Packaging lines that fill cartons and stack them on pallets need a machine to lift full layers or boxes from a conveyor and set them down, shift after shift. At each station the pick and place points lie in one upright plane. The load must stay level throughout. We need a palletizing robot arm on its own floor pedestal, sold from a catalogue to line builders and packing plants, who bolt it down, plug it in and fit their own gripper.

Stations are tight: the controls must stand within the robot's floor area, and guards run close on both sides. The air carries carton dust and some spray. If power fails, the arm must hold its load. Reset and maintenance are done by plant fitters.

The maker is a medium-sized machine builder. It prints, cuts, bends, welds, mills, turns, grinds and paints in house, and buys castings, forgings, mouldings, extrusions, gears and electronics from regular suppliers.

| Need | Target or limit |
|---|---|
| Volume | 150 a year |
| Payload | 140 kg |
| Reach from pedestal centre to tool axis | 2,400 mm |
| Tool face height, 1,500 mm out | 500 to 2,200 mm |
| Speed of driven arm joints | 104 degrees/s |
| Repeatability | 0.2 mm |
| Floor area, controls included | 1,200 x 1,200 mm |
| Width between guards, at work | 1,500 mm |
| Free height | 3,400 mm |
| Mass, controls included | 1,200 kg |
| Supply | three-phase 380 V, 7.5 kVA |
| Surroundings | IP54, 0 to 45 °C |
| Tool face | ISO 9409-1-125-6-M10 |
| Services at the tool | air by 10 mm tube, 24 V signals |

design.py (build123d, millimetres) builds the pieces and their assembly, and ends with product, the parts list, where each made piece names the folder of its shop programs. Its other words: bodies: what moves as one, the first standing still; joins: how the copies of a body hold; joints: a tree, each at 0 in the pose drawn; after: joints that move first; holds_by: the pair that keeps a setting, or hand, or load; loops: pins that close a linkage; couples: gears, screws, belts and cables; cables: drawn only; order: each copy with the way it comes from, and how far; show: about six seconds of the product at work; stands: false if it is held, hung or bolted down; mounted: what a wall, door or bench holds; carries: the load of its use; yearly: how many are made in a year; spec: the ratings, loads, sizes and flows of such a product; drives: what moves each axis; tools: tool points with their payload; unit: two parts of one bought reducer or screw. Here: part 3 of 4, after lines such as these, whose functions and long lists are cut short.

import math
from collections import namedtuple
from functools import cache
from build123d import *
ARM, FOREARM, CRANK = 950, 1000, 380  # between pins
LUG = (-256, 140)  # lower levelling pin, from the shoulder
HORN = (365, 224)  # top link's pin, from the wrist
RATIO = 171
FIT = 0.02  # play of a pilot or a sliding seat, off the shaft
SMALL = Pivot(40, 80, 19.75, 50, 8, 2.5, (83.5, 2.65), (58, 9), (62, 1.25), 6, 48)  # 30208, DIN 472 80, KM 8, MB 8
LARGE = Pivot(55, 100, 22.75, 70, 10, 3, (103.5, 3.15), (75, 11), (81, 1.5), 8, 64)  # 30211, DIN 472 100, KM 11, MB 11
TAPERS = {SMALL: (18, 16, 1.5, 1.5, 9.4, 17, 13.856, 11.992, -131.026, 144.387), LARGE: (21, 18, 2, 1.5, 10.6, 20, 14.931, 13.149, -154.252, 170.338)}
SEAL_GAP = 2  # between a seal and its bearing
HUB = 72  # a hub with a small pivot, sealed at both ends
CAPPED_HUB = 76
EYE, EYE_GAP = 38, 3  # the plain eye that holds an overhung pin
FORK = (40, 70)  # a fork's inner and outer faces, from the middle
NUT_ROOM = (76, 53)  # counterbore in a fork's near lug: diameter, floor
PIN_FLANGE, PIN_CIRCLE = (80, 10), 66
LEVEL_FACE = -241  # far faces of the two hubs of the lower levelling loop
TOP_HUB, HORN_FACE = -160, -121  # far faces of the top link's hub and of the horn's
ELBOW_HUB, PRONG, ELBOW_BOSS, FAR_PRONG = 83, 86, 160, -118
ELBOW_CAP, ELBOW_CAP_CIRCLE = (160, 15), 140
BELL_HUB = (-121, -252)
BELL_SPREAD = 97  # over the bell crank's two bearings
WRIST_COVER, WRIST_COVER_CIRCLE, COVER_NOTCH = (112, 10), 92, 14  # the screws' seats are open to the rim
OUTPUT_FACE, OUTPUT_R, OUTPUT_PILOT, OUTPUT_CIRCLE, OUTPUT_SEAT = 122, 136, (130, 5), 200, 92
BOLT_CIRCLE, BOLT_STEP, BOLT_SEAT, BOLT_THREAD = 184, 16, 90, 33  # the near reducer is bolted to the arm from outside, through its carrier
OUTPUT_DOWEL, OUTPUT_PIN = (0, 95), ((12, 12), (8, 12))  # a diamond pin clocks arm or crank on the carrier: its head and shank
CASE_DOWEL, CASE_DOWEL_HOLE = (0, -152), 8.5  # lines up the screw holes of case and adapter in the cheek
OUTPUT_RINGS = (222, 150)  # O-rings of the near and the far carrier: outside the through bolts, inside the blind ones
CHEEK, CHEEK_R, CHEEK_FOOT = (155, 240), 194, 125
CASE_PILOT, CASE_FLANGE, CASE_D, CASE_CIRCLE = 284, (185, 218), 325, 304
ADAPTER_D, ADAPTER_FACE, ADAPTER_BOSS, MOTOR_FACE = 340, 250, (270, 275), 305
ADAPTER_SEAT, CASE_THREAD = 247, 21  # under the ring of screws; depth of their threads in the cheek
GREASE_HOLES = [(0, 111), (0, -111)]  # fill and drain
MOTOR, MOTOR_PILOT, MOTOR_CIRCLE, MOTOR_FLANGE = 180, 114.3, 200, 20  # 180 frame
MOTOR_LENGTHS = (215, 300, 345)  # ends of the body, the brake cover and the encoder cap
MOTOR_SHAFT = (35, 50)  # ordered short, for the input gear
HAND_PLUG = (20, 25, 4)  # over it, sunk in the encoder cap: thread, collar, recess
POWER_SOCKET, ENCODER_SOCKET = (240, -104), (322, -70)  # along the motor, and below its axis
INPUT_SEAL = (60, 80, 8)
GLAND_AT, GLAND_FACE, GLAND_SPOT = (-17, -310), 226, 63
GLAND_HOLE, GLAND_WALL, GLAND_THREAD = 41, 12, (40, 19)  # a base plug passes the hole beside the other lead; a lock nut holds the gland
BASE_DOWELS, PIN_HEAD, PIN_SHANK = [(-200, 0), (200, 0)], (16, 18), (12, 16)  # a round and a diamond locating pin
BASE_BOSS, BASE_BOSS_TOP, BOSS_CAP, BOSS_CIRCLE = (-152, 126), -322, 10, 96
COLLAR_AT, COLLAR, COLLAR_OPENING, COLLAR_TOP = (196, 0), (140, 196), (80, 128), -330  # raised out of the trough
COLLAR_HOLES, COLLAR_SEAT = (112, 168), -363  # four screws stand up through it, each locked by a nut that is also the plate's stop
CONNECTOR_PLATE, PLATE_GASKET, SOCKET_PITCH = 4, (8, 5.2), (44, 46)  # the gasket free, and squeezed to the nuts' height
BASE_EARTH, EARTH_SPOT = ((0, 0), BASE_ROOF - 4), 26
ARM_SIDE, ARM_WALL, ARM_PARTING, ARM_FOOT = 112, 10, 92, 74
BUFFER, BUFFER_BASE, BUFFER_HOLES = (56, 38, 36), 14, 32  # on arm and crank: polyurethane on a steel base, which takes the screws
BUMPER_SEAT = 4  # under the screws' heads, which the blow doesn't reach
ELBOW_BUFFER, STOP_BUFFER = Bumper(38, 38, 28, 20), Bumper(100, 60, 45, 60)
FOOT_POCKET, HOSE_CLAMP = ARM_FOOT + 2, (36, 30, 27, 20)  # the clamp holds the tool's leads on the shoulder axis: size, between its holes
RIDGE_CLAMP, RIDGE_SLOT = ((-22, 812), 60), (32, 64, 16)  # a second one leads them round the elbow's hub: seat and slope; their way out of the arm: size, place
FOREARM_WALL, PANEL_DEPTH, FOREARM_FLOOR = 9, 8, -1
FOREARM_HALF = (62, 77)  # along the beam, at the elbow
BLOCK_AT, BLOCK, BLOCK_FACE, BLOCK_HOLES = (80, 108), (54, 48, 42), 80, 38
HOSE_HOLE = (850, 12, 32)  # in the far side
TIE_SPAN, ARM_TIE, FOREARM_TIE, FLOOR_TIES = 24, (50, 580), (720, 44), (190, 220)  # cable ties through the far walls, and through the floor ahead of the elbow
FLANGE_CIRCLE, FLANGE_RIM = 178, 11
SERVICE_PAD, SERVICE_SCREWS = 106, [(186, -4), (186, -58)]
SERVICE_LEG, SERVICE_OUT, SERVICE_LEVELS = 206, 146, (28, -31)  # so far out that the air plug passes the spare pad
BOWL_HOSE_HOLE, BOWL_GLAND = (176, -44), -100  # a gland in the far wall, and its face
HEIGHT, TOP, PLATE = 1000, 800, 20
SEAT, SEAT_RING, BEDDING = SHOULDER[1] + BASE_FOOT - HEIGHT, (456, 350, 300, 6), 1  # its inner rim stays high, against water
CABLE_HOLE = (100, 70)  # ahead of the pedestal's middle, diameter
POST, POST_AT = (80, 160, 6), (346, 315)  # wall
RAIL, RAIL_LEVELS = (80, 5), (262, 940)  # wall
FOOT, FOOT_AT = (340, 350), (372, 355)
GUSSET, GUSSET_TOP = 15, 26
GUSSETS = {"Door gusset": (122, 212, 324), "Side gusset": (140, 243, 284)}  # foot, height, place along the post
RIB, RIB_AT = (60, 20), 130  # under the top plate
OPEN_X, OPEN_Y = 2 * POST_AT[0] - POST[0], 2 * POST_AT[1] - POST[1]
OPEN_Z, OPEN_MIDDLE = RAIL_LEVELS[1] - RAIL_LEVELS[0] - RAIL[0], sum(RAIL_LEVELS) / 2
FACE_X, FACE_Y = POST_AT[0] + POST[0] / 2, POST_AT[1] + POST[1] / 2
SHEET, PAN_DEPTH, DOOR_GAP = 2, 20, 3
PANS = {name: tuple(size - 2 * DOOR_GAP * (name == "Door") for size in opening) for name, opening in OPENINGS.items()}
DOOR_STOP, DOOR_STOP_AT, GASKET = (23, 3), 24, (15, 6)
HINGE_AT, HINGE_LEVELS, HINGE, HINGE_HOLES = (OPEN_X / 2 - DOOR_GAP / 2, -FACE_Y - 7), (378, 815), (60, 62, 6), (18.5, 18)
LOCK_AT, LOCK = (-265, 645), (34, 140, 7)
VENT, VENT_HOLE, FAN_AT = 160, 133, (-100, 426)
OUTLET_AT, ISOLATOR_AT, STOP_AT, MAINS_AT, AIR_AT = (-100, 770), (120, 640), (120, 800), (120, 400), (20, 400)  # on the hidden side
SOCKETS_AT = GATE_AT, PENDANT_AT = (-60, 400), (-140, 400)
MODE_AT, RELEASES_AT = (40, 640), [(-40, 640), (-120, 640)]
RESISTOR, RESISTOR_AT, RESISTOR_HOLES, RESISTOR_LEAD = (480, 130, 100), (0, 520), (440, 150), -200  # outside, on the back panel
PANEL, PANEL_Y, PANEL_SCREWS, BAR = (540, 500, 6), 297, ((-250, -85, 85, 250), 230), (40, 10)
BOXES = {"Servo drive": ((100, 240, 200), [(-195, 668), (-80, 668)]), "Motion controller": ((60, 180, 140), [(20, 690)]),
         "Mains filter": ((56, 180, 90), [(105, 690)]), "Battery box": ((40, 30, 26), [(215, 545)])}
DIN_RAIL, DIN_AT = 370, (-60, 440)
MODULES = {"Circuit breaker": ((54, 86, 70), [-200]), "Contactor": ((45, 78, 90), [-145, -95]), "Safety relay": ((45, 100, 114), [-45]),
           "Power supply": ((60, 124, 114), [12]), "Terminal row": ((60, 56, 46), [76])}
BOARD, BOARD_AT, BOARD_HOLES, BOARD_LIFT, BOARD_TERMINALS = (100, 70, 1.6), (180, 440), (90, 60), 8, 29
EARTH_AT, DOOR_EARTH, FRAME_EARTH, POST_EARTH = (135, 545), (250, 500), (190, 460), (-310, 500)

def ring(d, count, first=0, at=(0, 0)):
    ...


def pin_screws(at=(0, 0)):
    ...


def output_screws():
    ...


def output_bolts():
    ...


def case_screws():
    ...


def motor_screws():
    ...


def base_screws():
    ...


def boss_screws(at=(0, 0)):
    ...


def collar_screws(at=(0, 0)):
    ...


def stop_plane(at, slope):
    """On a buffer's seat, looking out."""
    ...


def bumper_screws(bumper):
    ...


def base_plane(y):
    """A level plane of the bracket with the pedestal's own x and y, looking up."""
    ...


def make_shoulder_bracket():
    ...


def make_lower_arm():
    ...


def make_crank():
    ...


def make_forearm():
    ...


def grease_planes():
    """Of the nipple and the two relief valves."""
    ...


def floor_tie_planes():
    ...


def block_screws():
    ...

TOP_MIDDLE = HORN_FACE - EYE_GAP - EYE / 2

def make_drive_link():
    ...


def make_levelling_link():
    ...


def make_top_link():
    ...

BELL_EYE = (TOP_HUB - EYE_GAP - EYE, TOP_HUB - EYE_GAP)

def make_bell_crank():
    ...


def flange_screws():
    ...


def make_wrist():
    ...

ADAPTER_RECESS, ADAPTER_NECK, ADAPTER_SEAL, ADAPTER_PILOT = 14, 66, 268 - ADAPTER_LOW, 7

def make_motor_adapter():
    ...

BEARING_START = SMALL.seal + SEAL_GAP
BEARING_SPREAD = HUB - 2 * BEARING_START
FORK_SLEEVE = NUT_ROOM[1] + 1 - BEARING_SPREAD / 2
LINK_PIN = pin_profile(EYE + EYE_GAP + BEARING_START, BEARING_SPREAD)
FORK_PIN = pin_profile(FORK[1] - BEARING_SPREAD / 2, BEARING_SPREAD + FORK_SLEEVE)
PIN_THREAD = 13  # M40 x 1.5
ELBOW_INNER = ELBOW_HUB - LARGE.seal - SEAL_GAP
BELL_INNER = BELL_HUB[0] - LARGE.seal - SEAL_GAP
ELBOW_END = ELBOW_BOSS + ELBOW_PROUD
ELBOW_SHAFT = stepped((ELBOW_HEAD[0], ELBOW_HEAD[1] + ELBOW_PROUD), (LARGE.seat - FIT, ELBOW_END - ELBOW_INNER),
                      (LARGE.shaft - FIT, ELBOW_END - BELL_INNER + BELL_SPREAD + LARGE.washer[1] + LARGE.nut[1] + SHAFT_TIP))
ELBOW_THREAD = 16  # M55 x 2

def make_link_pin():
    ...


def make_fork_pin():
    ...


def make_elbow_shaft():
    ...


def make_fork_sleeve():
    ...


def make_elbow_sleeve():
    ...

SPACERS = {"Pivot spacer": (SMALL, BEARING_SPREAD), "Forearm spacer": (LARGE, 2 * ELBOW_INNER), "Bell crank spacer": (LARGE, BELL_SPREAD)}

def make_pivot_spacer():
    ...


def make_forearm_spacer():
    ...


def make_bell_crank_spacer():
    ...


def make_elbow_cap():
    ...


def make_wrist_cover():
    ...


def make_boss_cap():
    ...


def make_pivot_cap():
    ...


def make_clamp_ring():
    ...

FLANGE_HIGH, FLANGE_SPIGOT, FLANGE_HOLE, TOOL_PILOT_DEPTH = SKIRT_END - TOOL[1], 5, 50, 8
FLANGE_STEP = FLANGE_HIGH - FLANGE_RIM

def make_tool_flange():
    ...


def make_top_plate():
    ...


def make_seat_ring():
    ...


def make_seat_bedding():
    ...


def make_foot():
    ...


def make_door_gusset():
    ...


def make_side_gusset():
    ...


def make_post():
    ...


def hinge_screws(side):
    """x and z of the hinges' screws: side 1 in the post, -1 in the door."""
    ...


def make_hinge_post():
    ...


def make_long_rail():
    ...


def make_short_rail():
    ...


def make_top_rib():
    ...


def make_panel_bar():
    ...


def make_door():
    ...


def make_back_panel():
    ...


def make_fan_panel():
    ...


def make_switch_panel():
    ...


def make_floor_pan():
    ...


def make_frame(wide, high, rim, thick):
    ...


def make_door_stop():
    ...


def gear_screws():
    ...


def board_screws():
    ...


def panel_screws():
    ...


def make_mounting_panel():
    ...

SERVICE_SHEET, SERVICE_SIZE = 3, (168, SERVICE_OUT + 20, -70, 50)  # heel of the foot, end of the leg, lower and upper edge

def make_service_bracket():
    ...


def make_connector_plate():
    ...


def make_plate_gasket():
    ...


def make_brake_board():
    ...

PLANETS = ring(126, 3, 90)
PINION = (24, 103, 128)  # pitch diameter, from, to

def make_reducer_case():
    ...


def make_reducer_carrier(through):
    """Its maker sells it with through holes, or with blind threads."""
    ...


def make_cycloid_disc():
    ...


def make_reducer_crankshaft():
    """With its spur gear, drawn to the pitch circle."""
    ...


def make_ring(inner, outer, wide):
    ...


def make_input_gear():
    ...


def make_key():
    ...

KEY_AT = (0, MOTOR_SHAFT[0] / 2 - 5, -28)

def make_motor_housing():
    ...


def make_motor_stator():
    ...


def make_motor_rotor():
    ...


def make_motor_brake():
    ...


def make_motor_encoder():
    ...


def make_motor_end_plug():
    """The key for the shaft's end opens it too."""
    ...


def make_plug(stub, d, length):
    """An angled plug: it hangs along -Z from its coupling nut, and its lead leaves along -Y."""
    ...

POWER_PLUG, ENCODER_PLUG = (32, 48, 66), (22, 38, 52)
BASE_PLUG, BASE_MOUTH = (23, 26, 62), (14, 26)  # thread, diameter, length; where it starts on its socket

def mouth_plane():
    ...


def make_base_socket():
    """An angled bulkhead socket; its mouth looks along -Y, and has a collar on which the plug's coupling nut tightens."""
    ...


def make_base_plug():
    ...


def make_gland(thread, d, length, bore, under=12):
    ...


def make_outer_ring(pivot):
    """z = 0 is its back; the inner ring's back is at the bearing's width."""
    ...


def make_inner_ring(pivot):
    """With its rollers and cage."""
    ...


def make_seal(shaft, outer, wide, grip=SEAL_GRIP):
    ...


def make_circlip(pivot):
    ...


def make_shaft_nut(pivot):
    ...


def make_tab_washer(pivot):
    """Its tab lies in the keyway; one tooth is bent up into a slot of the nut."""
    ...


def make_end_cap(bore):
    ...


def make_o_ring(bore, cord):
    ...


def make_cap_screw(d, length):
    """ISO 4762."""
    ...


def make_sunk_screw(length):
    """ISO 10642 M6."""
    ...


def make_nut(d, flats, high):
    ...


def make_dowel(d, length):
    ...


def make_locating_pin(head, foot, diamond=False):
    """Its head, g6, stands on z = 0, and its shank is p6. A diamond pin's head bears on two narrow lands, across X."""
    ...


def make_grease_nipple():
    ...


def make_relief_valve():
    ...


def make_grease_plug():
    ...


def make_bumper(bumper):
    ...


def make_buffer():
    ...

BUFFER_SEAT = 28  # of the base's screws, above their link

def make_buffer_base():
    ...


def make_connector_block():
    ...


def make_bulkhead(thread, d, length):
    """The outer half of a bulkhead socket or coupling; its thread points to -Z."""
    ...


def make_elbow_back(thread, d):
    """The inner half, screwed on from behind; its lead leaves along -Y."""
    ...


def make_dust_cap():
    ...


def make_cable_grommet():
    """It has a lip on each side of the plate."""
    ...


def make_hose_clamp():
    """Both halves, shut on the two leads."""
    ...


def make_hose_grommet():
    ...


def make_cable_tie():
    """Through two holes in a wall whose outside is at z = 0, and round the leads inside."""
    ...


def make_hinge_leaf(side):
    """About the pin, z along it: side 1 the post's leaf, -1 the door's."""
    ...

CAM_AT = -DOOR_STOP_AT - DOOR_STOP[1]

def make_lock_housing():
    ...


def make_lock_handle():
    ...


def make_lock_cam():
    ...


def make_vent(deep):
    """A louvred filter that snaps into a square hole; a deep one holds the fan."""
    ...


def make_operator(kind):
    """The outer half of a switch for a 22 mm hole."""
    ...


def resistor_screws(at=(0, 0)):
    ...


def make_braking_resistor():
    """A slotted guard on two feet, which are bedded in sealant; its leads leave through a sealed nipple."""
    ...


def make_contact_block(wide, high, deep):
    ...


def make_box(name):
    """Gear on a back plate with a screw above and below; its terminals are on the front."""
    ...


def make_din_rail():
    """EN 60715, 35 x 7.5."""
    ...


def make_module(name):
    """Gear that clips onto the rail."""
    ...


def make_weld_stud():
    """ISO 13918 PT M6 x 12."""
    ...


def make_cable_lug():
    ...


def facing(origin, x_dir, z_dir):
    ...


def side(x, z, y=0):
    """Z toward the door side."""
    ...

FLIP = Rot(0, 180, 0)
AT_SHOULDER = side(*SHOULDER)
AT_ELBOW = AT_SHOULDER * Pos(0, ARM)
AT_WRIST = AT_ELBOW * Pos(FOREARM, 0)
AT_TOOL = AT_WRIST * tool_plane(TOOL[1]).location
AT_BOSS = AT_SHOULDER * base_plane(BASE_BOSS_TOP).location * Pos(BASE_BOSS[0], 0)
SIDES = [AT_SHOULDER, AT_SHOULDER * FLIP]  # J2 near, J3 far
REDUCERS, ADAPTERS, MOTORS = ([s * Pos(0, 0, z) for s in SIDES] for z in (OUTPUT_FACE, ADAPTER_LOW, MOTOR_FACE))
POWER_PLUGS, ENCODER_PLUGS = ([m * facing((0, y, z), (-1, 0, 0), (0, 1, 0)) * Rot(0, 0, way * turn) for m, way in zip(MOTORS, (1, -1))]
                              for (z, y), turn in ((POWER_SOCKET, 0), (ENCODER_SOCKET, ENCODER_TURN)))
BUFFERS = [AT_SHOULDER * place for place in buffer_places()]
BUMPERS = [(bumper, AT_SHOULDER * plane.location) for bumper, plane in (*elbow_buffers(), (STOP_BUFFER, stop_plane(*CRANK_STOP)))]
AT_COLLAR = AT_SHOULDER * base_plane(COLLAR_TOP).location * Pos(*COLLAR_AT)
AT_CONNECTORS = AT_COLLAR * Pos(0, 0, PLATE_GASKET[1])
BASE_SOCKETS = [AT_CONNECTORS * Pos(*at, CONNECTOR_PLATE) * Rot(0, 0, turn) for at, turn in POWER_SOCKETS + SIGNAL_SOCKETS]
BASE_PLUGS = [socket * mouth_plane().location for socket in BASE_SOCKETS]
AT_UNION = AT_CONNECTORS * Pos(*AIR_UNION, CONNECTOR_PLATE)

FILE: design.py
AT_BOND = AT_SHOULDER * base_plane(BASE_EARTH[1]).location * Pos(*BASE_EARTH[0]) * FLIP * Rot(0, 0, -90)
CLAMPS = [AT_SHOULDER * Pos(0, 0, FOOT_POCKET) * FLIP, AT_SHOULDER * stop_plane(*RIDGE_CLAMP).location]
GLANDS = [AT_SHOULDER * Pos(*GLAND_AT) * turn * Pos(0, 0, GLAND_FACE) for turn in (Location(), FLIP)]
GREASE_POINTS = [AT_ELBOW * plane.location for plane in grease_planes()]
AT_BOWL_GLAND = AT_WRIST * Pos(*BOWL_HOSE_HOLE, BOWL_GLAND) * FLIP
TIES = [AT_SHOULDER * Pos(*ARM_TIE, -ARM_SIDE), *(AT_ELBOW * plane.location for plane in floor_tie_planes()), AT_ELBOW * Pos(*FOREARM_TIE, PANEL_DEPTH - FOREARM_HALF[0]) * Rot(0, 0, -90)]

# a pivot: its hub's sealed face looking in, the hub's body and piece, the pin's body and piece
Hub = namedtuple("Hub", "place body piece pin_body pin_piece")
CAPPED = [Hub(AT_SHOULDER * Pos(*LUG, LEVEL_FACE), "frame", "Shoulder bracket-1", "levelling link", "Levelling link-1"),
          Hub(AT_ELBOW * Pos(*LUG, LEVEL_FACE), "bell crank", "Bell crank-1", "levelling link", "Levelling link-1"),
          Hub(AT_ELBOW * Pos(*HORN, TOP_HUB), "top link", "Top link-1", "bell crank", "Bell crank-1"),
          Hub(AT_WRIST * Pos(*HORN, HORN_FACE), "wrist", "Wrist-1", "top link", "Top link-1")]
CAPPED_LENGTHS = [-CHEEK[0] - LEVEL_FACE, BELL_EYE[1] - LEVEL_FACE, CAPPED_HUB, CAPPED_HUB]
FORKED = [Hub(AT_SHOULDER * Pos(-CRANK, 0, -HUB / 2), "drive link", "Drive link-1", "crank", "Crank-1"),
          Hub(AT_ELBOW * Pos(-CRANK, 0, -HUB / 2), "drive link", "Drive link-1", "forearm", "Forearm-1"),
          Hub(AT_WRIST * Pos(0, 0, -HUB / 2), "wrist", "Wrist-1", "forearm", "Forearm-1")]
SMALL_HUBS = CAPPED + FORKED
LARGE_HUBS = [Hub(AT_ELBOW * Pos(0, 0, -ELBOW_HUB), "forearm", "Forearm-1", "lower arm", "Lower arm-1"),
              Hub(AT_ELBOW * Pos(0, 0, BELL_HUB[0]) * FLIP, "bell crank", "Bell crank-1", "lower arm", "Lower arm-1")]


def bearing_pair(place, pivot, spread):
    start = pivot.seal + SEAL_GAP
    return [place * Pos(0, 0, start + pivot.wide) * FLIP, place * Pos(0, 0, start + spread - pivot.wide)]


SMALL_BEARINGS = [p for hub in SMALL_HUBS for p in bearing_pair(hub.place, SMALL, BEARING_SPREAD)]
LARGE_BEARINGS = [p for hub, spread in zip(LARGE_HUBS, (2 * ELBOW_INNER, BELL_SPREAD)) for p in bearing_pair(hub.place, LARGE, spread)]
SMALL_SEALS = [hub.place for hub in SMALL_HUBS] + [hub.place * Pos(0, 0, HUB) * FLIP for hub in FORKED]
LARGE_SEALS = [hub.place for hub in LARGE_HUBS] + [AT_ELBOW * Pos(0, 0, ELBOW_HUB) * FLIP]
PINS = [hub.place * Pos(0, 0, -EYE_GAP - EYE - PIN_FLANGE[1]) for hub in CAPPED] + [hub.place * Pos(0, 0, HUB / 2 - FORK[1] - PIN_FLANGE[1]) for hub in FORKED]
SMALL_WASHERS = [hub.place * Pos(0, 0, BEARING_START + BEARING_SPREAD + FORK_SLEEVE * (hub in FORKED)) for hub in SMALL_HUBS]
ELBOW_WASHER = AT_ELBOW * Pos(0, 0, BELL_INNER - BELL_SPREAD) * FLIP


def spacer_place(hub, pivot):
    return hub.place * Pos(0, 0, pivot.seal + SEAL_GAP + TAPERS[pivot][0])


CORNERS = [(1, -1), (-1, -1), (-1, 1), (1, 1)]
AT_DOOR = side(0, OPEN_MIDDLE, -FACE_Y)
AT_FAN_PANEL = facing((FACE_X, 0, OPEN_MIDDLE), (0, 1, 0), (1, 0, 0))
AT_SWITCH_PANEL = facing((-FACE_X, 0, OPEN_MIDDLE), (0, -1, 0), (-1, 0, 0))
AT_BACK_PANEL = facing((0, FACE_Y, OPEN_MIDDLE), (-1, 0, 0), (0, 1, 0))
AT_SERVICE = [AT_WRIST * facing((SERVICE_LEG, y, SERVICE_OUT), (0, 1, 0), (1, 0, 0)) for y in SERVICE_LEVELS]


def on(pan, at, z=0):
    return pan * Pos(at[0], at[1] - OPEN_MIDDLE, z)


AT_RESISTOR = on(AT_BACK_PANEL, RESISTOR_AT)
AT_AIR_INLET = on(AT_SWITCH_PANEL, AIR_AT, -SHEET) * FLIP * Rot(0, 0, 180)
EARTH_STUDS = [on(AT_DOOR, DOOR_EARTH, -SHEET) * FLIP, on(AT_SWITCH_PANEL, FRAME_EARTH, -SHEET) * FLIP, facing((OPEN_X / 2, *POST_EARTH), (0, -1, 0), (-1, 0, 0))]


def on_gear(at, z=0):
    return side(*at, PANEL_Y - z)


def gusset_place(name, x, y):
    along = GUSSETS[name][2]
    if name == "Door gusset":
        return facing((x * along - y * GUSSET / 2, y * FACE_Y, PLATE), (0, y, 0), (y, 0, 0))
    return facing((x * FACE_X, y * along + x * GUSSET / 2, PLATE), (x, 0, 0), (0, -x, 0))


def put(piece, places):
    return [place * piece for place in places]


def round_about(places, points, z=0, turn=Location()):
    return [place * Pos(*p, z) * turn for place in places for p in points]


if __name__ == "__main__":
    assembly = Compound(children=[
        *put(make_foot(), [facing((x * FOOT_AT[0], y * FOOT_AT[1], PLATE * (x * y < 0)), (x, 0, 0), (0, 0, x * y)) for x, y in CORNERS]),  # Foot
        Location((POST_AT[0], -POST_AT[1], PLATE)) * make_hinge_post(),  # Hinge post-1
        *put(make_post(), [Pos(x * POST_AT[0], y * POST_AT[1], PLATE) for x, y in CORNERS[1:]]),  # Post
        *put(make_long_rail(), [facing((-OPEN_X / 2, y * (FACE_Y - RAIL[0] / 2), z), (0, 1, 0), (1, 0, 0)) for z in RAIL_LEVELS for y in (-1, 1)]),  # Long rail
        *put(make_short_rail(), [side(x * POST_AT[0], z, OPEN_Y / 2) for z in RAIL_LEVELS for x in (-1, 1)]),  # Short rail
        *put(make_door_gusset(), [gusset_place("Door gusset", *c) for c in CORNERS]),  # Door gusset
        *put(make_side_gusset(), [gusset_place("Side gusset", *c) for c in CORNERS]),  # Side gusset
        *put(make_top_rib(), [side(0, HEIGHT - PLATE - RIB[0] / 2, y * RIB_AT + RIB[1] / 2) for y in (-1, 1)]),  # Top rib
        Location((0, 0, HEIGHT - PLATE)) * make_top_plate(),  # Top plate-1
        Location((0, 0, HEIGHT)) * make_seat_bedding(),  # Seat bedding-1
        Location((0, 0, HEIGHT + BEDDING)) * make_seat_ring(),  # Seat ring-1
        *put(make_panel_bar(), [side(0, OPEN_MIDDLE + z * PANEL_SCREWS[1], PANEL_Y + PANEL[2] + BAR[1]) for z in (-1, 1)]),  # Panel bar
        Location((0, 0, RAIL_LEVELS[0] + 30)) * make_floor_pan(),  # Floor pan-1
        AT_BACK_PANEL * make_back_panel(),  # Back panel-1
        AT_FAN_PANEL * make_fan_panel(),  # Fan panel-1
        AT_SWITCH_PANEL * make_switch_panel(),  # Switch panel-1
        AT_DOOR * Pos(0, 0, CAM_AT) * make_door_stop(),  # Door stop-1
        AT_DOOR * Pos(0, 0, -DOOR_STOP_AT) * make_frame(*PANS["Back panel"], *GASKET),  # Door gasket-1
        AT_DOOR * make_door(),  # Door-1
        *put(make_hinge_leaf(1), [Pos(*HINGE_AT, z) for z in HINGE_LEVELS]),  # Hinge post leaf
        *put(make_hinge_leaf(-1), [Pos(*HINGE_AT, z) for z in HINGE_LEVELS]),  # Hinge door leaf
        *put(make_sunk_screw(16), [on(AT_DOOR, p, HINGE[2]) for p in hinge_screws(1) + hinge_screws(-1)]),  # Hinge screw, thread lock
        *put(make_nut(6, 10, 5.2), [on(AT_DOOR, p, -SHEET) * FLIP for p in hinge_screws(-1)]),  # Hinge nut
        on(AT_DOOR, LOCK_AT) * make_lock_housing(),  # Lock housing-1
        on(AT_DOOR, LOCK_AT) * make_lock_handle(),  # Lock handle-1
        on(AT_DOOR, LOCK_AT, CAM_AT) * make_lock_cam(),  # Lock cam-1
        on(AT_DOOR, LOCK_AT, -SHEET) * FLIP * make_nut(22, 26, 4),  # Lock nut-1
        on(AT_DOOR, LOCK_AT, CAM_AT - 4) * FLIP * make_ring(5.3, 15, 1.2),  # Cam washer-1
        on(AT_DOOR, LOCK_AT, CAM_AT - 5.2) * FLIP * make_cap_screw(5, 12),  # Cam screw, thread lock-1
        on(AT_DOOR, LOCK_AT, -SHEET) * Pos(0, -100) * FLIP * make_cap_screw(4, 6),  # Lock screw, thread lock-1
        on(AT_FAN_PANEL, FAN_AT) * make_vent(60),  # Filter fan-1
        on(AT_SWITCH_PANEL, OUTLET_AT) * make_vent(20),  # Outlet filter-1
        on(AT_SWITCH_PANEL, STOP_AT) * make_operator("stop"),  # Emergency stop button-1

        on(AT_SWITCH_PANEL, STOP_AT, -SHEET) * FLIP * make_contact_block(30, 42, 48),  # Stop contacts-1
        on(AT_SWITCH_PANEL, ISOLATOR_AT) * make_operator("isolator"),  # Isolator knob-1
        on(AT_SWITCH_PANEL, ISOLATOR_AT, -SHEET) * FLIP * make_contact_block(54, 70, 62),  # Isolator-1
        on(AT_SWITCH_PANEL, MODE_AT) * make_operator("key"),  # Mode switch key-1
        on(AT_SWITCH_PANEL, MODE_AT, -SHEET) * FLIP * make_contact_block(30, 42, 48),  # Mode switch-1
        *put(make_operator("button"), [on(AT_SWITCH_PANEL, at) for at in RELEASES_AT]),  # Brake release button
        *put(make_contact_block(30, 42, 48), [on(AT_SWITCH_PANEL, at, -SHEET) * FLIP for at in RELEASES_AT]),  # Release contacts
        AT_RESISTOR * make_braking_resistor(),  # Braking resistor-1
        *put(make_cap_screw(6, 12), round_about([AT_RESISTOR], resistor_screws(), 2)),  # Guard screw, thread lock
        *put(make_nut(6, 10, 5.2), round_about([AT_RESISTOR], resistor_screws(), -SHEET, FLIP)),  # Guard nut
        on(AT_SWITCH_PANEL, MAINS_AT) * make_gland(25, 32, 30, 14.2),  # Mains gland-1
        *put(make_nut(25, 30, 5), [on(AT_SWITCH_PANEL, MAINS_AT, -SHEET) * FLIP, AT_RESISTOR * Pos(RESISTOR_LEAD, 0, -SHEET) * FLIP]),  # Mains gland nut
        *put(make_bulkhead(14, 20, 42), [AT_SERVICE[1] * Pos(0, 0, SERVICE_SHEET), on(AT_SWITCH_PANEL, AIR_AT)]),  # Air coupling
        *put(make_bulkhead(20, 26, 60), [AT_SERVICE[0] * Pos(0, 0, SERVICE_SHEET), *(on(AT_SWITCH_PANEL, at) for at in SOCKETS_AT)]),  # Signal socket
        *put(make_nut(20, 24, 4), [on(AT_SWITCH_PANEL, at, -SHEET) * FLIP for at in SOCKETS_AT] + round_about(BASE_SOCKETS, [(0, 0)], -CONNECTOR_PLATE, FLIP)),  # Socket nut
        Location((CABLE_HOLE[0], 0, HEIGHT - PLATE)) * make_cable_grommet(),  # Cable grommet-1

        on_gear((0, OPEN_MIDDLE), -PANEL[2]) * make_mounting_panel(),  # Mounting panel-1
        *put(make_cap_screw(8, 16), map(on_gear, panel_screws())),  # Panel screw, thread lock
        *put(make_box("Servo drive"), map(on_gear, BOXES["Servo drive"][1])),  # Servo drive
        *put(make_box("Motion controller"), map(on_gear, BOXES["Motion controller"][1])),  # Motion controller
        *put(make_box("Mains filter"), map(on_gear, BOXES["Mains filter"][1])),  # Mains filter
        *put(make_box("Battery box"), map(on_gear, BOXES["Battery box"][1])),  # Battery box
        on_gear(DIN_AT) * make_din_rail(),  # DIN rail-1
        *put(make_cap_screw(5, 8), [on_gear(p, 3) for p in gear_screws()[:-2]] + [on_gear(p, 1) for p in gear_screws()[-2:]]),  # Gear screw, nylon patch
        *put(make_module("Circuit breaker"), [on_gear((x, DIN_AT[1])) for x in MODULES["Circuit breaker"][1]]),  # Circuit breaker
        *put(make_module("Contactor"), [on_gear((x, DIN_AT[1])) for x in MODULES["Contactor"][1]]),  # Contactor
        *put(make_module("Safety relay"), [on_gear((x, DIN_AT[1])) for x in MODULES["Safety relay"][1]]),  # Safety relay
        *put(make_module("Power supply"), [on_gear((x, DIN_AT[1])) for x in MODULES["Power supply"][1]]),  # Power supply
        *put(make_module("Terminal row"), [on_gear((x, DIN_AT[1])) for x in MODULES["Terminal row"][1]]),  # Terminal row
        *put(make_ring(3.2, 6, BOARD_LIFT), map(on_gear, board_screws())),  # Board spacer
        on_gear(BOARD_AT, BOARD_LIFT) * make_brake_board(),  # Brake board-1
        *put(make_cap_screw(3, 16), [on_gear(p, BOARD_LIFT + BOARD[2]) for p in board_screws()]),  # Board screw, thread lock
        *put(make_cable_lug(), [on_gear(EARTH_AT), *(stud * Pos(0, 0, 1) for stud in EARTH_STUDS), AT_BOND]),  # Earth lug
        *put(make_weld_stud(), EARTH_STUDS),  # Earth stud
        *put(make_ring(6.4, 11, 0.7), [on_gear(EARTH_AT, 1), *(stud * Pos(0, 0, 2) for stud in EARTH_STUDS), AT_BOND * Pos(0, 0, 1)]),  # Toothed washer
        *put(make_nut(6, 10, 5.2), [stud * Pos(0, 0, 2.7) for stud in EARTH_STUDS]),  # Earth nut
        *put(make_cap_screw(6, 8), [on_gear(EARTH_AT, 1.7), AT_BOND * Pos(0, 0, 1.7)]),  # Earth screw

        Location((*BASE_DOWELS[0], HEIGHT)) * make_locating_pin(PIN_HEAD, PIN_SHANK),  # Base dowel-1
        Location((*BASE_DOWELS[1], HEIGHT), 90) * make_locating_pin(PIN_HEAD, PIN_SHANK, diamond=True),  # Diamond pin-1
        AT_SHOULDER * make_shoulder_bracket(),  # Shoulder bracket-1
        *put(make_ring(21, 37, 3), round_about([Location()], base_screws(), HEIGHT - PLATE - 3)),  # Base washer
        *put(make_cap_screw(20, 55), round_about([Location()], base_screws(), HEIGHT - PLATE - 3, FLIP)),  # Base screw, thread lock
        AT_BOSS * make_boss_cap(),  # Boss cap-1
        *put(make_cap_screw(6, 16), round_about([AT_BOSS], boss_screws(), BOSS_CAP - 6.5)),  # Boss cap screw, thread lock
        *put(make_gland(GLAND_THREAD[0], 58, 72, 24, GLAND_THREAD[1]), GLANDS),  # Cheek gland
        *put(make_nut(GLAND_THREAD[0], 46, 5), round_about(GLANDS, [(0, 0)], -GLAND_WALL, FLIP)),  # Cheek gland nut
        AT_COLLAR * make_plate_gasket(),  # Plate gasket-1
        AT_CONNECTORS * make_connector_plate(),  # Connector plate-1
        *put(make_cap_screw(6, 50), round_about([AT_COLLAR], collar_screws(), COLLAR_SEAT - COLLAR_TOP, FLIP)),  # Connector plate screw, thread lock
        *put(make_nut(6, 10, PLATE_GASKET[1]), round_about([AT_COLLAR, AT_CONNECTORS * Pos(0, 0, CONNECTOR_PLATE)], collar_screws())),  # Connector plate nut
        *put(make_base_socket(), BASE_SOCKETS[:2]),  # Base power socket
        *put(make_base_socket(), BASE_SOCKETS[2:]),  # Base signal socket
        *put(make_base_plug(), BASE_PLUGS[:2]),  # Base power plug
        *put(make_base_plug(), BASE_PLUGS[2:]),  # Base signal plug
        AT_UNION * make_bulkhead(14, 20, 26),  # Air union-1
        AT_UNION * Pos(0, 0, -CONNECTOR_PLATE) * FLIP * make_nut(14, 19, 4),  # Air union nut-1

        *put(make_reducer_case(), REDUCERS),  # Reducer case
        REDUCERS[0] * make_reducer_carrier(True),  # Reducer through-bolt carrier-1
        REDUCERS[1] * make_reducer_carrier(False),  # Reducer carrier-1
        *put(make_ring(222.04, 262, 20), [r * Pos(0, 0, z) for r in REDUCERS for z in (28, 84)]),  # Reducer main bearing
        *put(make_seal(243, 262, 9, grip=0), [r * Pos(0, 0, 18) for r in REDUCERS]),  # Reducer output seal
        *put(make_cycloid_disc(), [r * Pos(0, 0, z) for r in REDUCERS for z in (49, 67)]),  # Cycloid disc
        *put(make_reducer_crankshaft(), round_about(REDUCERS, PLANETS)),  # Reducer crankshaft
        *put(make_input_gear(), REDUCERS),  # Reducer input gear
        *put(make_o_ring(279, 3), [r * Pos(0, 0, 102) for r in REDUCERS]),  # Case O-ring
        REDUCERS[0] * Pos(0, 0, 1.2) * make_o_ring(OUTPUT_RINGS[0], 3),  # Arm O-ring-1
        REDUCERS[1] * Pos(0, 0, 1.2) * make_o_ring(OUTPUT_RINGS[1], 3),  # Output O-ring-1
        *put(make_locating_pin(*OUTPUT_PIN, diamond=True), round_about(REDUCERS, [OUTPUT_DOWEL], 0, FLIP)),  # Output dowel
        *put(make_dowel(8, 60), round_about(SIDES, [CASE_DOWEL], CASE_FLANGE[0] - 12)),  # Case dowel
        *put(make_motor_adapter(), ADAPTERS),  # Motor adapter
        *put(make_seal(*INPUT_SEAL), [a * Pos(0, 0, ADAPTER_SEAL + INPUT_SEAL[2]) * FLIP for a in ADAPTERS]),  # Input seal
        *put(make_grease_plug(), round_about(SIDES, GREASE_HOLES, ADAPTER_BOSS[1] - 2)),  # Grease plug
        *put(make_cap_screw(12, 80), round_about(SIDES, case_screws(), ADAPTER_SEAT)),  # Case screw
        *put(make_cap_screw(16, 120), round_about(REDUCERS[:1], output_bolts(), BOLT_SEAT)),  # Output bolt
        *put(make_cap_screw(16, 55), round_about(SIDES[1:], output_screws(), OUTPUT_SEAT, FLIP)),  # Output screw
        *put(make_motor_housing(), MOTORS),  # Motor housing
        *put(make_motor_stator(), MOTORS),  # Motor stator
        *put(make_motor_rotor(), MOTORS),  # Motor rotor
        *put(make_ring(40.02, 80, 18), [m * Pos(0, 0, 2) for m in MOTORS]),  # Motor front bearing
        *put(make_ring(30.02, 62, 16), [m * Pos(0, 0, 198) for m in MOTORS]),  # Motor rear bearing
        *put(make_motor_brake(), [m * Pos(0, 0, 222) for m in MOTORS]),  # Motor brake
        *put(make_motor_encoder(), [m * Pos(0, 0, 298) for m in MOTORS]),  # Motor encoder
        *put(make_motor_end_plug(), [m * Pos(0, 0, MOTOR_LENGTHS[2] - HAND_PLUG[2]) for m in MOTORS]),  # Motor end plug
        *put(make_key(), [m * Pos(*KEY_AT) for m in MOTORS]),  # Shaft key
        *put(make_ring(8.7, 14, 1), [r * Pos(0, 0, PINION[1] - 1) for r in REDUCERS]),  # Seal washer
        *put(make_cap_screw(8, 45), [r * Pos(0, 0, PINION[1] - 1) * FLIP for r in REDUCERS]),  # Input gear screw, thread lock
        *put(make_cap_screw(12, 40), round_about(MOTORS, motor_screws(), MOTOR_FLANGE)),  # Motor screw
        *put(make_plug(*POWER_PLUG), POWER_PLUGS),  # Power plug
        *put(make_plug(*ENCODER_PLUG), ENCODER_PLUGS),  # Encoder plug

        AT_SHOULDER * make_lower_arm(),  # Lower arm-1
        *put(make_buffer(), BUFFERS),  # Buffer
        *put(make_buffer_base(), BUFFERS),  # Buffer base
        *put(make_cap_screw(6, 40), [p * Pos(x, BUFFER_SEAT - BUFFER[1] / 2, -BUFFER_BASE / 2) * Rot(-90, 0, 0) for p in BUFFERS for x, _ in ring(BUFFER_HOLES, 2)]),  # Buffer base screw, thread lock
        BUMPERS[0][1] * make_bumper(ELBOW_BUFFER),  # Elbow buffer-1
        *put(make_bumper(STOP_BUFFER), [place for _, place in BUMPERS[1:]]),  # Stop buffer
        *put(make_hose_clamp(), CLAMPS),  # Hose clamp
        *put(make_cap_screw(6, 35), round_about(CLAMPS, [(0, 0)], HOSE_CLAMP[2])),  # Hose clamp screw, nylon patch
        *put(make_cable_tie(), TIES),  # Cable tie
        *put(make_cap_screw(6, 16), [place * Pos(*p, BUMPER_SEAT) for bumper, place in BUMPERS for p in bumper_screws(bumper)]),  # Buffer screw, thread lock
        AT_SHOULDER * make_crank(),  # Crank-1
        SIDES[1] * Pos(0, 0, OUTPUT_SEAT) * make_clamp_ring(),  # Clamp ring-1
        AT_SHOULDER * Pos(-CRANK, 0) * Rot(0, 0, 90) * make_drive_link(),  # Drive link-1
        AT_SHOULDER * Pos(*LUG, LEVEL_FACE - EYE_GAP - EYE / 2) * Rot(0, 0, 90) * make_levelling_link(),  # Levelling link-1
        AT_ELBOW * make_forearm(),  # Forearm-1
        AT_ELBOW * Pos(0, 0, ELBOW_END) * FLIP * make_elbow_shaft(),  # Elbow shaft-1
        AT_ELBOW * Pos(0, 0, BELL_INNER) * make_elbow_sleeve(),  # Elbow sleeve-1
        AT_ELBOW * Pos(0, 0, ELBOW_END) * make_elbow_cap(),  # Elbow cap-1
        *put(make_cap_screw(6, 20), round_about([AT_ELBOW], ring(ELBOW_CAP_CIRCLE, 6, 30), ELBOW_END + ELBOW_CAP[1] - 6.5)),  # Elbow cap screw, thread lock
        spacer_place(LARGE_HUBS[0], LARGE) * make_forearm_spacer(),  # Forearm spacer-1
        spacer_place(LARGE_HUBS[1], LARGE) * make_bell_crank_spacer(),  # Bell crank spacer-1
        ELBOW_WASHER * make_tab_washer(LARGE),  # Elbow tab washer-1
        ELBOW_WASHER * Pos(0, 0, LARGE.washer[1]) * make_shaft_nut(LARGE),  # Elbow nut-1
        GREASE_POINTS[0] * make_grease_nipple(),  # Grease nipple-1
        *put(make_relief_valve(), GREASE_POINTS[1:]),  # Grease relief valve
        AT_ELBOW * Pos(0, 0, BELL_HUB[1]) * FLIP * make_end_cap(LARGE.bore),  # Bell crank end cap-1
        AT_ELBOW * Pos(*BLOCK_AT, BLOCK_FACE) * make_connector_block(),  # Connector block-1
        *put(make_cap_screw(5, 20), round_about([AT_ELBOW], block_screws(), BLOCK_FACE + 8)),  # Block screw, thread lock
        AT_ELBOW * Pos(*HOSE_HOLE[:2], PANEL_DEPTH - FOREARM_HALF[0]) * make_hose_grommet(),  # Hose grommet-1
        AT_ELBOW * make_bell_crank(),  # Bell crank-1
        AT_ELBOW * Pos(*HORN, TOP_MIDDLE) * make_top_link(),  # Top link-1
        AT_WRIST * make_wrist(),  # Wrist-1
        AT_WRIST * Pos(0, 0, FORK[1]) * make_wrist_cover(),  # Wrist cover-1
        *put(make_cap_screw(6, 16), round_about([AT_WRIST], ring(WRIST_COVER_CIRCLE, 4, 45), FORK[1] + WRIST_COVER[1] - 6.5)),  # Wrist cover screw, thread lock
        AT_TOOL * make_tool_flange(),  # Tool flange-1
        AT_TOOL * Pos(FLANGE_CIRCLE / 2, 0, FLANGE_HIGH - 10) * make_dowel(8, 20),  # Flange dowel-1
        *put(make_cap_screw(8, 25), round_about([AT_TOOL], flange_screws(), FLANGE_STEP, FLIP)),  # Flange screw, thread lock
        AT_WRIST * make_service_bracket(),  # Service bracket-1
        *put(make_cap_screw(6, 12), round_about([AT_WRIST], SERVICE_SCREWS, SERVICE_PAD + SERVICE_SHEET)),  # Service bracket screw, thread lock
        AT_SERVICE[0] * FLIP * make_elbow_back(20, 27),  # Socket back shell-1
        *put(make_elbow_back(14, 22), [AT_SERVICE[1] * FLIP, AT_AIR_INLET]),  # Air elbow
        AT_SERVICE[0] * Pos(0, 0, SERVICE_SHEET + 60) * make_dust_cap(),  # Dust cap-1
        AT_BOWL_GLAND * make_gland(32, 40, 28, 24),  # Wrist gland-1

        *put(make_circlip(SMALL), [p * FLIP for p in SMALL_BEARINGS]),  # Circlip 80
        *put(make_outer_ring(SMALL), SMALL_BEARINGS),  # Bearing 30208 outer ring
        *put(make_inner_ring(SMALL), SMALL_BEARINGS),  # Bearing 30208 inner ring
        *put(make_seal(SMALL.seat - FIT, SMALL.bore, SMALL.seal), SMALL_SEALS),  # Pivot seal
        *put(make_circlip(LARGE), [p * FLIP for p in LARGE_BEARINGS]),  # Circlip 100
        *put(make_outer_ring(LARGE), LARGE_BEARINGS),  # Bearing 30211 outer ring
        *put(make_inner_ring(LARGE), LARGE_BEARINGS),  # Bearing 30211 inner ring
        *put(make_seal(LARGE.seat, LARGE.bore, LARGE.seal), LARGE_SEALS),  # Elbow seal
        *put(make_link_pin(), PINS[:4]),  # Link pin
        *put(make_fork_pin(), PINS[4:]),  # Fork pin
        *put(make_cap_screw(6, 16), round_about(PINS, pin_screws(), 6.5, FLIP)),  # Pin screw, thread lock
        *put(make_fork_sleeve(), [hub.place * Pos(0, 0, BEARING_START + BEARING_SPREAD) for hub in FORKED]),  # Fork sleeve
        *put(make_pivot_spacer(), [spacer_place(hub, SMALL) for hub in SMALL_HUBS]),  # Pivot spacer
        *put(make_tab_washer(SMALL), SMALL_WASHERS),  # Pivot tab washer
        *put(make_shaft_nut(SMALL), [p * Pos(0, 0, SMALL.washer[1]) for p in SMALL_WASHERS]),  # Pivot nut
        *put(make_end_cap(SMALL.bore), [hub.place * Pos(0, 0, length) for hub, length in zip(CAPPED, CAPPED_LENGTHS)]),  # End cap
        *put(make_pivot_cap(), [hub.place * Pos(0, 0, HUB / 2 + NUT_ROOM[1]) for hub in FORKED[:2]]),  # Pivot cap
    ])


# ================================================================ product

# The long screws of reducers and motors keep by their preload, the earth screws by their toothed washers, and the shaft nuts by their tab washers.
PATCHED = ("Gear screw", "Hose clamp screw")  # liquid thread lock would crack the plastic cases under them
LOCKED = ("Panel screw", "Board screw", "Hinge screw", "Lock screw", "Cam screw", "Base screw", "Boss cap screw", "Input gear screw", "Buffer screw", "Elbow cap screw", "Block screw",
          "Wrist cover screw", "Service bracket screw", "Flange screw", "Pin screw", "Buffer base screw", "Connector plate screw", "Guard screw")


def named(piece):
    return piece + ", thread lock" * (piece in LOCKED) + ", nylon patch" * (piece in PATCHED)


def copies(piece, first, last=None):
    return [f"{named(piece)}-{k}" for k in range(first, (last or first) + 1)]


def one(*pieces, k=1):
    return [f"{named(piece)}-{k}" for piece in pieces]


def world(place, *point):
    return [round(v, 3) for v in (place * Pos(*point)).position]


def thread(male, d, pitch, start, end, at=(0, 0)):
    return {"male": male, "d": d, "pitch": pitch, "from": [*at, start], "to": [*at, end]}


def made(name, material, finish, **more):
    return {name: {"folder": name.lower().replace(" ", "_"), "material": material, "finish": finish, **more}}


def bought(name, what, material, finish, grams, **more):
    return {name: {"bought": what, "material": material, "finish": finish, "grams": grams, **more}}


CREAM, BLACK, GREY, BRIGHT = "#dfdccb paint", "#1c1c1c paint", "#b4b4bc plastic", "zinc steel"
STEEL, IRON, ALLOY, SHAFT_STEEL = "mild steel S235", "ductile iron", "aluminium A356", "alloy steel 42CrMo4"
REDUCER = f"two-stage cycloidal reducer, size 320E, ratio {RATIO}, 3136 N m rated, 7840 N m peak, tilting moment 7056 N m"
SERVO = "AC servo motor, 180 frame, 380 V 4.6 kW, 22 N m rated at 2000 rpm, 66 N m peak, 3000 rpm at most, 1.7 N m/A, with 24 V brake 35 N m, 23-bit absolute hollow-shaft encoder, and hexagon socket 10 in the shaft's rear end under a sealed plug"
HINGE_NAME, LOCK_NAME = "cabinet surface hinge 60 x 62, die-cast zinc", "cabinet lever lock with key cylinder and cam, IP65"
STOP_NAME, ISOLATOR_NAME = "latching mushroom emergency stop for a 22 mm hole, two NC contacts, 24 V 2 A, IP65", "mains isolator switch, 3 poles, 400 V 32 A"
MODE_NAME = "key mode switch for a 22 mm hole, three positions, 24 V 6 A, IP65"
RELEASE_NAME = "guarded hold-to-run push button for a 22 mm hole, one NO contact, 24 V 6 A, IP65"
BUFFER_NAME = "polyurethane buffer {} x {} x {}, 92 Shore A, bonded on a steel base".format(*BUFFER)
PLATED = ("Case screw", "Boss cap screw", "Elbow cap screw", "Wrist cover screw", "Service bracket screw", "Connector plate screw", "Guard screw")
SCREWS = {"Base screw": "M20x55", "Boss cap screw": "M6x16", "Case screw": "M12x80", "Output screw": "M16x55", "Output bolt": "M16x120", "Buffer base screw": "M6x40", "Hose clamp screw": "M6x35",
          "Connector plate screw": "M6x50", "Input gear screw": "M8x45", "Motor screw": "M12x40", "Buffer screw": "M6x16",
          "Elbow cap screw": "M6x20", "Block screw": "M5x20", "Wrist cover screw": "M6x16", "Flange screw": "M8x25", "Service bracket screw": "M6x12", "Pin screw": "M6x16",
          "Panel screw": "M8x16", "Gear screw": "M5x8", "Board screw": "M3x16", "Earth screw": "M6x8", "Cam screw": "M5x12", "Lock screw": "M4x6", "Guard screw": "M6x12"}


def socket_thread(socket, d):
    z, y = socket
    return {"male": True, "d": d, "pitch": 1, "from": [0, y, z], "to": [0, y - 12, z]}


PIECES = {}

for entry in (
    *(made(name, STEEL, CREAM) for name in ("Foot", "Hinge post", "Post", "Long rail", "Short rail", "Door gusset", "Side gusset", "Top rib", "Top plate", "Seat ring", "Panel bar", "Boss cap", "Elbow cap", "Wrist cover")),
    *(made(name, "steel DC01", CREAM) for name in (*PANS, "Door stop")),
    *(made(name, IRON, CREAM) for name in ("Shoulder bracket", "Motor adapter", "Lower arm", "Crank", "Drive link", "Levelling link", "Bell crank")),
    # these three leave the foundry in temper T6
    made("Forearm", ALLOY, CREAM), made("Top link", ALLOY, CREAM), made("Wrist", ALLOY, CREAM, threads=[thread(False, 32, 1.5, BOWL_GLAND, BOWL_GLAND + 15, BOWL_HOSE_HOLE)]),
    *(made(name, SHAFT_STEEL, "steel", threads=[thread(True, pivot.shaft, pitch, profile[-1][1] - length, profile[-1][1])]) for name, pivot, pitch, profile, length in (
        ("Link pin", SMALL, 1.5, LINK_PIN, PIN_THREAD), ("Fork pin", SMALL, 1.5, FORK_PIN, PIN_THREAD), ("Elbow shaft", LARGE, 2, ELBOW_SHAFT, ELBOW_THREAD))),
    *(made(name, SHAFT_STEEL, "steel") for name in ("Fork sleeve", "Elbow sleeve", *SPACERS)), made("Pivot cap", "aluminium 6061-T6", CREAM),
    made("Tool flange", "steel C45", "#161616 paint"), made("Clamp ring", "steel C45", "blackened steel"),
    made("Mounting panel", STEEL, BRIGHT), made("Service bracket", STEEL, BRIGHT), made("Brake board", "FR4", "green plastic"),
    made("Connector plate", STEEL, BRIGHT), made("Plate gasket", "foam", "black rubber"),  # closed-cell EPDM
    {named(name): {"bought": f"ISO4762 {size}", **({"finish": BRIGHT} if name in PLATED else {})} for name, size in SCREWS.items()},
    {named("Hinge screw"): {"bought": "ISO10642 M6x16"}, "Hinge nut": {"bought": "ISO4032 M6"}, "Earth nut": {"bought": "ISO4032 M6"}, "Flange dowel": {"bought": "ISO2338 8x20"},
     "Base washer": {"bought": "ISO7089 M20"}, "Case O-ring": {"bought": "ORING 279x3", "material": "rubber NBR"}, "Guard nut": {"bought": "ISO4032 M6"},
     "Case dowel": {"bought": "ISO2338 8x60"}, "Connector plate nut": {"bought": "ISO4032 M6", "finish": BRIGHT}},
    {name: {"bought": f"ORING {bore}x3", "material": "rubber NBR"} for name, bore in zip(("Arm O-ring", "Output O-ring"), OUTPUT_RINGS)},
    *(bought(name, "{} locating pin, hardened, head {} g6 x {}, shank {} p6 x {}".format(kind, *head, *shank), "tool steel O1", "ground steel", grams)
      for name, kind, head, shank, grams in (("Base dowel", "round", PIN_HEAD, PIN_SHANK, 42), ("Diamond pin", "diamond", PIN_HEAD, PIN_SHANK, 35), ("Output dowel", "diamond", *OUTPUT_PIN, 13))),
    bought("Grease nipple", "grease nipple DIN 71412 A M6x1", "steel C45", BRIGHT, 2, threads=[thread(True, 6, 1, 0, -5.5)]),
    bought("Grease relief valve", "grease relief fitting M6x1, opens at 0.3 bar", "steel C45", BRIGHT, 2, threads=[thread(True, 6, 1, 0, -5.5)]),
    bought("Seat bedding", "steel-filled epoxy bedding compound for machine seats, 150 MPa in compression", "resin", "dark grey plastic", 220),

    bought("Reducer case", REDUCER, "bearing steel 100Cr6", CREAM, 12000),
    bought("Reducer carrier", REDUCER, "alloy steel 42CrMo4", "ground steel", 17500, threads=[thread(False, 16, 2, 0, 30, p) for p in output_screws()]),
    bought("Reducer through-bolt carrier", REDUCER, "alloy steel 42CrMo4", "ground steel", 16800),
    bought("Reducer main bearing", REDUCER, "bearing steel 100Cr6", "ground steel", 1600),
    bought("Reducer output seal", REDUCER, "rubber FKM", "brown rubber", 60),
    bought("Cycloid disc", REDUCER, "bearing steel 100Cr6", "ground steel", 3300),
    bought("Reducer crankshaft", REDUCER, "case-hardening steel 16MnCr5", "steel", 1500),
    bought("Reducer input gear", REDUCER, "case-hardening steel 16MnCr5", "ground steel", 850),
    bought("Motor housing", SERVO, "aluminium A380", BLACK, 7000, threads=[socket_thread(POWER_SOCKET, POWER_PLUG[0]), socket_thread(ENCODER_SOCKET, ENCODER_PLUG[0]), thread(False, HAND_PLUG[0], 1, MOTOR_LENGTHS[2] - HAND_PLUG[2], MOTOR_LENGTHS[2] - 11)]),
    bought("Motor stator", SERVO, "copper", "copper", 9500),
    bought("Motor rotor", SERVO, "steel C45", "steel", 7000, threads=[thread(False, 8, 1.25, -MOTOR_SHAFT[1], 22 - MOTOR_SHAFT[1])]),
    bought("Motor front bearing", SERVO, "bearing steel 100Cr6", "ground steel", 370),
    bought("Motor rear bearing", SERVO, "bearing steel 100Cr6", "ground steel", 200),
    bought("Motor brake", SERVO, "steel C45", "blackened steel", 3800),
    bought("Motor encoder", SERVO, "PC", "dark grey plastic", 120),
    bought("Motor end plug", SERVO, "steel C45", BRIGHT, 24, threads=[thread(True, HAND_PLUG[0], 1, 0, -6)]),
    bought("Shaft key", "parallel key ISO 773 A 10 x 8 x 36", "steel C45", "steel", 21),
    bought("Seal washer", "bonded seal washer M8, 8.7 x 14 x 1, steel and NBR", STEEL, BRIGHT, 0.8),
    bought("Input seal", "rotary shaft seal 60 x 80 x 8, type A, FKM", "rubber FKM", "brown rubber", 26),
    bought("Grease plug", "screw plug DIN908 M10x1, steel, hexagon socket 5, with captive NBR sealing ring", "steel C45", BRIGHT, 7, threads=[thread(True, 10, 1, 0, -8)]),
    bought("Power plug", "angled motor plug, 6 poles, 500 V 30 A, keyed, IP67", "aluminium A380", BLACK, 190, threads=[thread(False, POWER_PLUG[0], 1, 0, -13)]),
    bought("Encoder plug", "angled encoder plug, 10 poles, keyed, IP67", "aluminium A380", BLACK, 90, threads=[thread(False, ENCODER_PLUG[0], 1, 0, -13)]),
    *(bought(name, f"split cable gland M{d} x 1.5 with {kind} and two-hole insert, nylon, IP67", "PA6", "black plastic", grams, threads=[thread(True, d, 1.5, 0, -long)])
      for name, (d, long), kind, grams in (("Cheek gland", GLAND_THREAD, "long thread, long strain relief", 120), ("Wrist gland", (32, 12), "strain relief", 30))),
    bought("Cheek gland nut", f"hex lock nut M{GLAND_THREAD[0]}x1.5", "brass C360", "chrome", 24, threads=[thread(False, GLAND_THREAD[0], 1.5, 0, 5)]),
    *(entry for kind, rating in (("power", "6 poles, 500 V 30 A"), ("signal", "12 poles, 60 V 4 A")) for entry in (
        bought(f"Base {kind} socket", f"angled bulkhead socket M23, {rating}, keyed, IP67", "zinc", "chrome", 85,
               threads=[thread(True, 20, 1, 0, -12), {"male": True, "d": BASE_PLUG[0], "pitch": 1, "from": world(mouth_plane().location, 0, 0, 0), "to": world(mouth_plane().location, 0, 0, 12)}]),
        bought(f"Base {kind} plug", f"straight plug M23, {rating}, keyed, IP67", "zinc", "chrome", 110, threads=[thread(False, BASE_PLUG[0], 1, 0, 13)]))),
    bought("Air union", "push-in bulkhead union M14, 10 mm tube, 10 bar", "brass C360", "chrome", 45, threads=[thread(True, 14, 1, 0, -12)]),
    bought("Hose clamp", "twin hose clamp DIN 3015-3 size 1 for 7 and 10 mm, with cover plate", "PP", "black plastic", 35),
    bought("Buffer", BUFFER_NAME, "TPU", "#9cc84a plastic", 85), bought("Buffer base", BUFFER_NAME, STEEL, "blackened steel", 205),
    *(bought(name, "polyurethane bumper block {} x {} x {}, 92 Shore A, with two steel-bushed holes".format(*size), "TPU", "#9cc84a plastic", grams)
      for name, size, grams in (("Elbow buffer", ELBOW_BUFFER, 50), ("Stop buffer", STOP_BUFFER, 320))),
    bought("Cable tie", "cable tie 4.8 x 200, nylon", "PA6", "white plastic", 1),

    *(bought(f"Bearing {number} {part} ring", f"taper roller bearing {number}, {pivot.shaft} x {pivot.bore} x {pivot.wide}", "bearing steel 100Cr6", "ground steel", grams)
      for number, pivot, weights in ((30208, SMALL, (139, 281)), (30211, LARGE, (230, 470))) for part, grams in zip(("outer", "inner"), weights)),
    bought("Circlip 80", "bore circlip DIN 472 80 x 2.5, groove 83.5 x 2.65", "spring steel", "blackened steel", 24),
    bought("Circlip 100", "bore circlip DIN 472 100 x 3, groove 103.5 x 3.15", "spring steel", "blackened steel", 43),
    bought("Pivot seal", "rotary shaft seal 50 x 80 x 8, type A, NBR", "rubber NBR", "black rubber", 36),
    bought("Elbow seal", "rotary shaft seal 70 x 100 x 10, type A, NBR", "rubber NBR", "black rubber", 58),
    bought("Pivot tab washer", "tab washer DIN 5406 MB 8", "steel DC01", "steel", 12), bought("Elbow tab washer", "tab washer DIN 5406 MB 11", "steel DC01", "steel", 22),
    bought("Pivot nut", "slotted shaft nut DIN 981 KM 8, M40x1.5", "steel C45", "steel", 85, threads=[thread(False, SMALL.shaft, 1.5, 0, SMALL.nut[1])]),
    bought("Elbow nut", "slotted shaft nut DIN 981 KM 11, M55x2", "steel C45", "steel", 160, threads=[thread(False, LARGE.shaft, 2, 0, LARGE.nut[1])]),
    bought("End cap", "bore end cap 80, rubber-covered steel, with rim", "rubber NBR", "black rubber", 45),
    bought("Bell crank end cap", "bore end cap 100, rubber-covered steel, with rim", "rubber NBR", "black rubber", 70),

    bought("Connector block", "surface connector housing with lid, 10 poles, 24 V, IP65", "PA6-GF30", "black plastic", 110),
    bought("Signal socket", "bulkhead circular socket M20, 12 poles, keyed, 60 V 4 A, IP67", "brass C360", "chrome", 95, threads=[thread(True, 20, 1, 0, -12)]),
    bought("Socket back shell", "angled back shell M20 for the circular socket", "brass C360", "chrome", 45, threads=[thread(False, 20, 1, 0, 12)]),
    bought("Dust cap", "dust cap for the circular socket", "rubber NBR", "black rubber", 8),
    bought("Air coupling", "self-sealing bulkhead quick air coupling M14, 10 bar", "brass C360", "chrome", 60, threads=[thread(True, 14, 1, 0, -12)]),
    bought("Air elbow", "push-in elbow M14 female, 10 mm tube, 10 bar", "brass C360", "chrome", 30, threads=[thread(False, 14, 1, 0, 12)]),

    bought("Door gasket", "self-adhesive EPDM foam strip 15 x 6", "foam", "black rubber", 30),
    bought("Hinge post leaf", HINGE_NAME, "zinc", "chrome", 75), bought("Hinge door leaf", HINGE_NAME, "zinc", "chrome", 65),
    bought("Lock housing", LOCK_NAME, "zinc", "#a8a8b0 paint", 180, threads=[thread(True, 22, 1, 0, -18), thread(False, 4, 0.7, 0, 6, (0, -100))]),
    bought("Lock handle", LOCK_NAME, "zinc", "#b8b8c0 paint", 120, threads=[thread(False, 5, 0.8, CAM_AT - 3.8, CAM_AT + 12)]),
    bought("Lock cam", "lock cam 35 with 8 mm square hole", "mild steel S235", BRIGHT, 22),
    bought("Cam washer", "large washer ISO 7093 M5", "mild steel S235", BRIGHT, 1.5),
    *(bought(name, f"hex lock nut M{d}x{pitch}", "brass C360", "chrome", 0.3 * d, threads=[thread(False, d, pitch, 0, high)])
      for name, d, pitch, high in (("Lock nut", 22, 1, 4), ("Mains gland nut", 25, 1.5, 5), ("Socket nut", 20, 1, 4), ("Air union nut", 14, 1, 4))),
    bought("Filter fan", "filter fan 160 x 160, 24 V 12 W, 100 m3/h, IP54", "ABS V0", GREY, 620),
    bought("Outlet filter", "outlet filter 160 x 160, IP54", "ABS V0", GREY, 170),
    bought("Emergency stop button", STOP_NAME, "PC V0", "red plastic", 40, threads=[thread(True, 22, 1, 0, -14)]),
    bought("Stop contacts", STOP_NAME, "PC V0", "dark grey plastic", 45, threads=[thread(False, 22, 1, 0, 14)]),
    bought("Isolator knob", ISOLATOR_NAME, "PC V0", "red plastic", 70, threads=[thread(True, 22, 1, 0, -14)]),
    bought("Isolator", ISOLATOR_NAME, "PC V0", "dark grey plastic", 170, threads=[thread(False, 22, 1, 0, 14)]),
    bought("Mode switch key", MODE_NAME, "zinc", "chrome", 60, threads=[thread(True, 22, 1, 0, -14)]),
    bought("Mode switch", MODE_NAME, "PC V0", "dark grey plastic", 45, threads=[thread(False, 22, 1, 0, 14)]),
    bought("Brake release button", RELEASE_NAME, "PC V0", "yellow plastic", 20, threads=[thread(True, 22, 1, 0, -14)]),
    bought("Release contacts", RELEASE_NAME, "PC V0", "dark grey plastic", 35, threads=[thread(False, 22, 1, 0, 14)]),
    bought("Mains gland", "nylon cable gland M25x1.5 with strain relief, for a 14 mm cord, IP68", "PA6", "black plastic", 22, threads=[thread(True, 25, 1.5, 0, -12)]),
    bought("Cable grommet", "open snap-in cable grommet for a 70 mm hole", "rubber EPDM", "black rubber", 30),
    bought("Servo drive", "servo drive 3 x 380 V, 5 kW, 15 A rated, 42 A peak, with safe torque off, safe limits of speed and position, brake output, fault contact, heat sink and fan", "PC-ABS V0", "dark grey plastic", 3600),
    bought("Motion controller", "robot motion controller 24 V 15 W, with field bus and 16 + 16 I/O", "PC-ABS V0", "grey plastic", 900),
    bought("Mains filter", "three-phase mains filter 480 V 20 A", "steel DC01", BRIGHT, 1300),
    bought("Braking resistor", "braking resistor 30 ohm 1500 W in a touch guard, with thermal cut-out, IP54", "galvanised steel DX51D", BRIGHT, 4500, threads=[thread(True, 25, 1.5, 0, -12, (RESISTOR_LEAD, 0))]),
    bought("Battery box", "encoder backup battery box 3.6 V 1.2 Ah, primary cell with protection", "ABS V0", "black plastic", 35),
    bought("DIN rail", f"mounting rail EN 60715 35 x 7.5, {DIN_RAIL} long", "galvanised steel DX51D", BRIGHT, 120),
    bought("Circuit breaker", "circuit breaker, 3 poles, 400 V C20 A", "PA6 V0", "white plastic", 350),
    bought("Contactor", "contactor, 3 poles, 400 V 25 A, 24 V coil with suppressor, auxiliary contacts NO 24 V 6 A and mirror NC", "PA6 V0", "grey plastic", 480),
    bought("Safety relay", "configurable safety relay 24 V for stop, gate, enabling and mode switch, manual reset, instant and delayed 6 A outputs", "PA6 V0", "yellow plastic", 320),
    bought("Power supply", "rail power supply 400 V to 24 V 240 W, 10 A", "aluminium 5052-H32", "aluminium", 950),
    bought("Terminal row", "row of rail terminals 4 mm2, with four fused ones, earth terminals and end stops", "PA6 V0", "grey plastic", 130),
    bought("Board spacer", "spacer sleeve 6 x 3.2 x 8, nickel-plated brass", "brass C360", "chrome", 1.4),
    bought("Earth stud", "weld stud ISO 13918 PT M6x12, copper-plated", STEEL, "copper", 3, threads=[thread(True, 6, 1, 1, 12)]),
    bought("Toothed washer", "toothed lock washer DIN 6798 A 6.4", "spring steel", BRIGHT, 0.4),
    bought("Hose grommet", "open cable grommet for a 32 mm hole", "rubber EPDM", "black rubber", 4),
    bought("Earth lug", "ring terminal M6, 6 mm2", "copper", "tin", 3),
):
    PIECES.update(entry)

NEAR, FAR, ABOVE, BELOW, FRONT, REAR = [0, -1, 0], [0, 1, 0], [0, 0, 1], [0, 0, -1], [1, 0, 0], [-1, 0, 0]


def nth(piece, k, count):
    """The k-th set (from 1) of count copies."""
    return copies(piece, count * (k - 1) + 1, count * k)


CARRIERS, CARRIER_RINGS = one("Reducer through-bolt carrier", "Reducer carrier"), one("Arm O-ring", "Output O-ring")
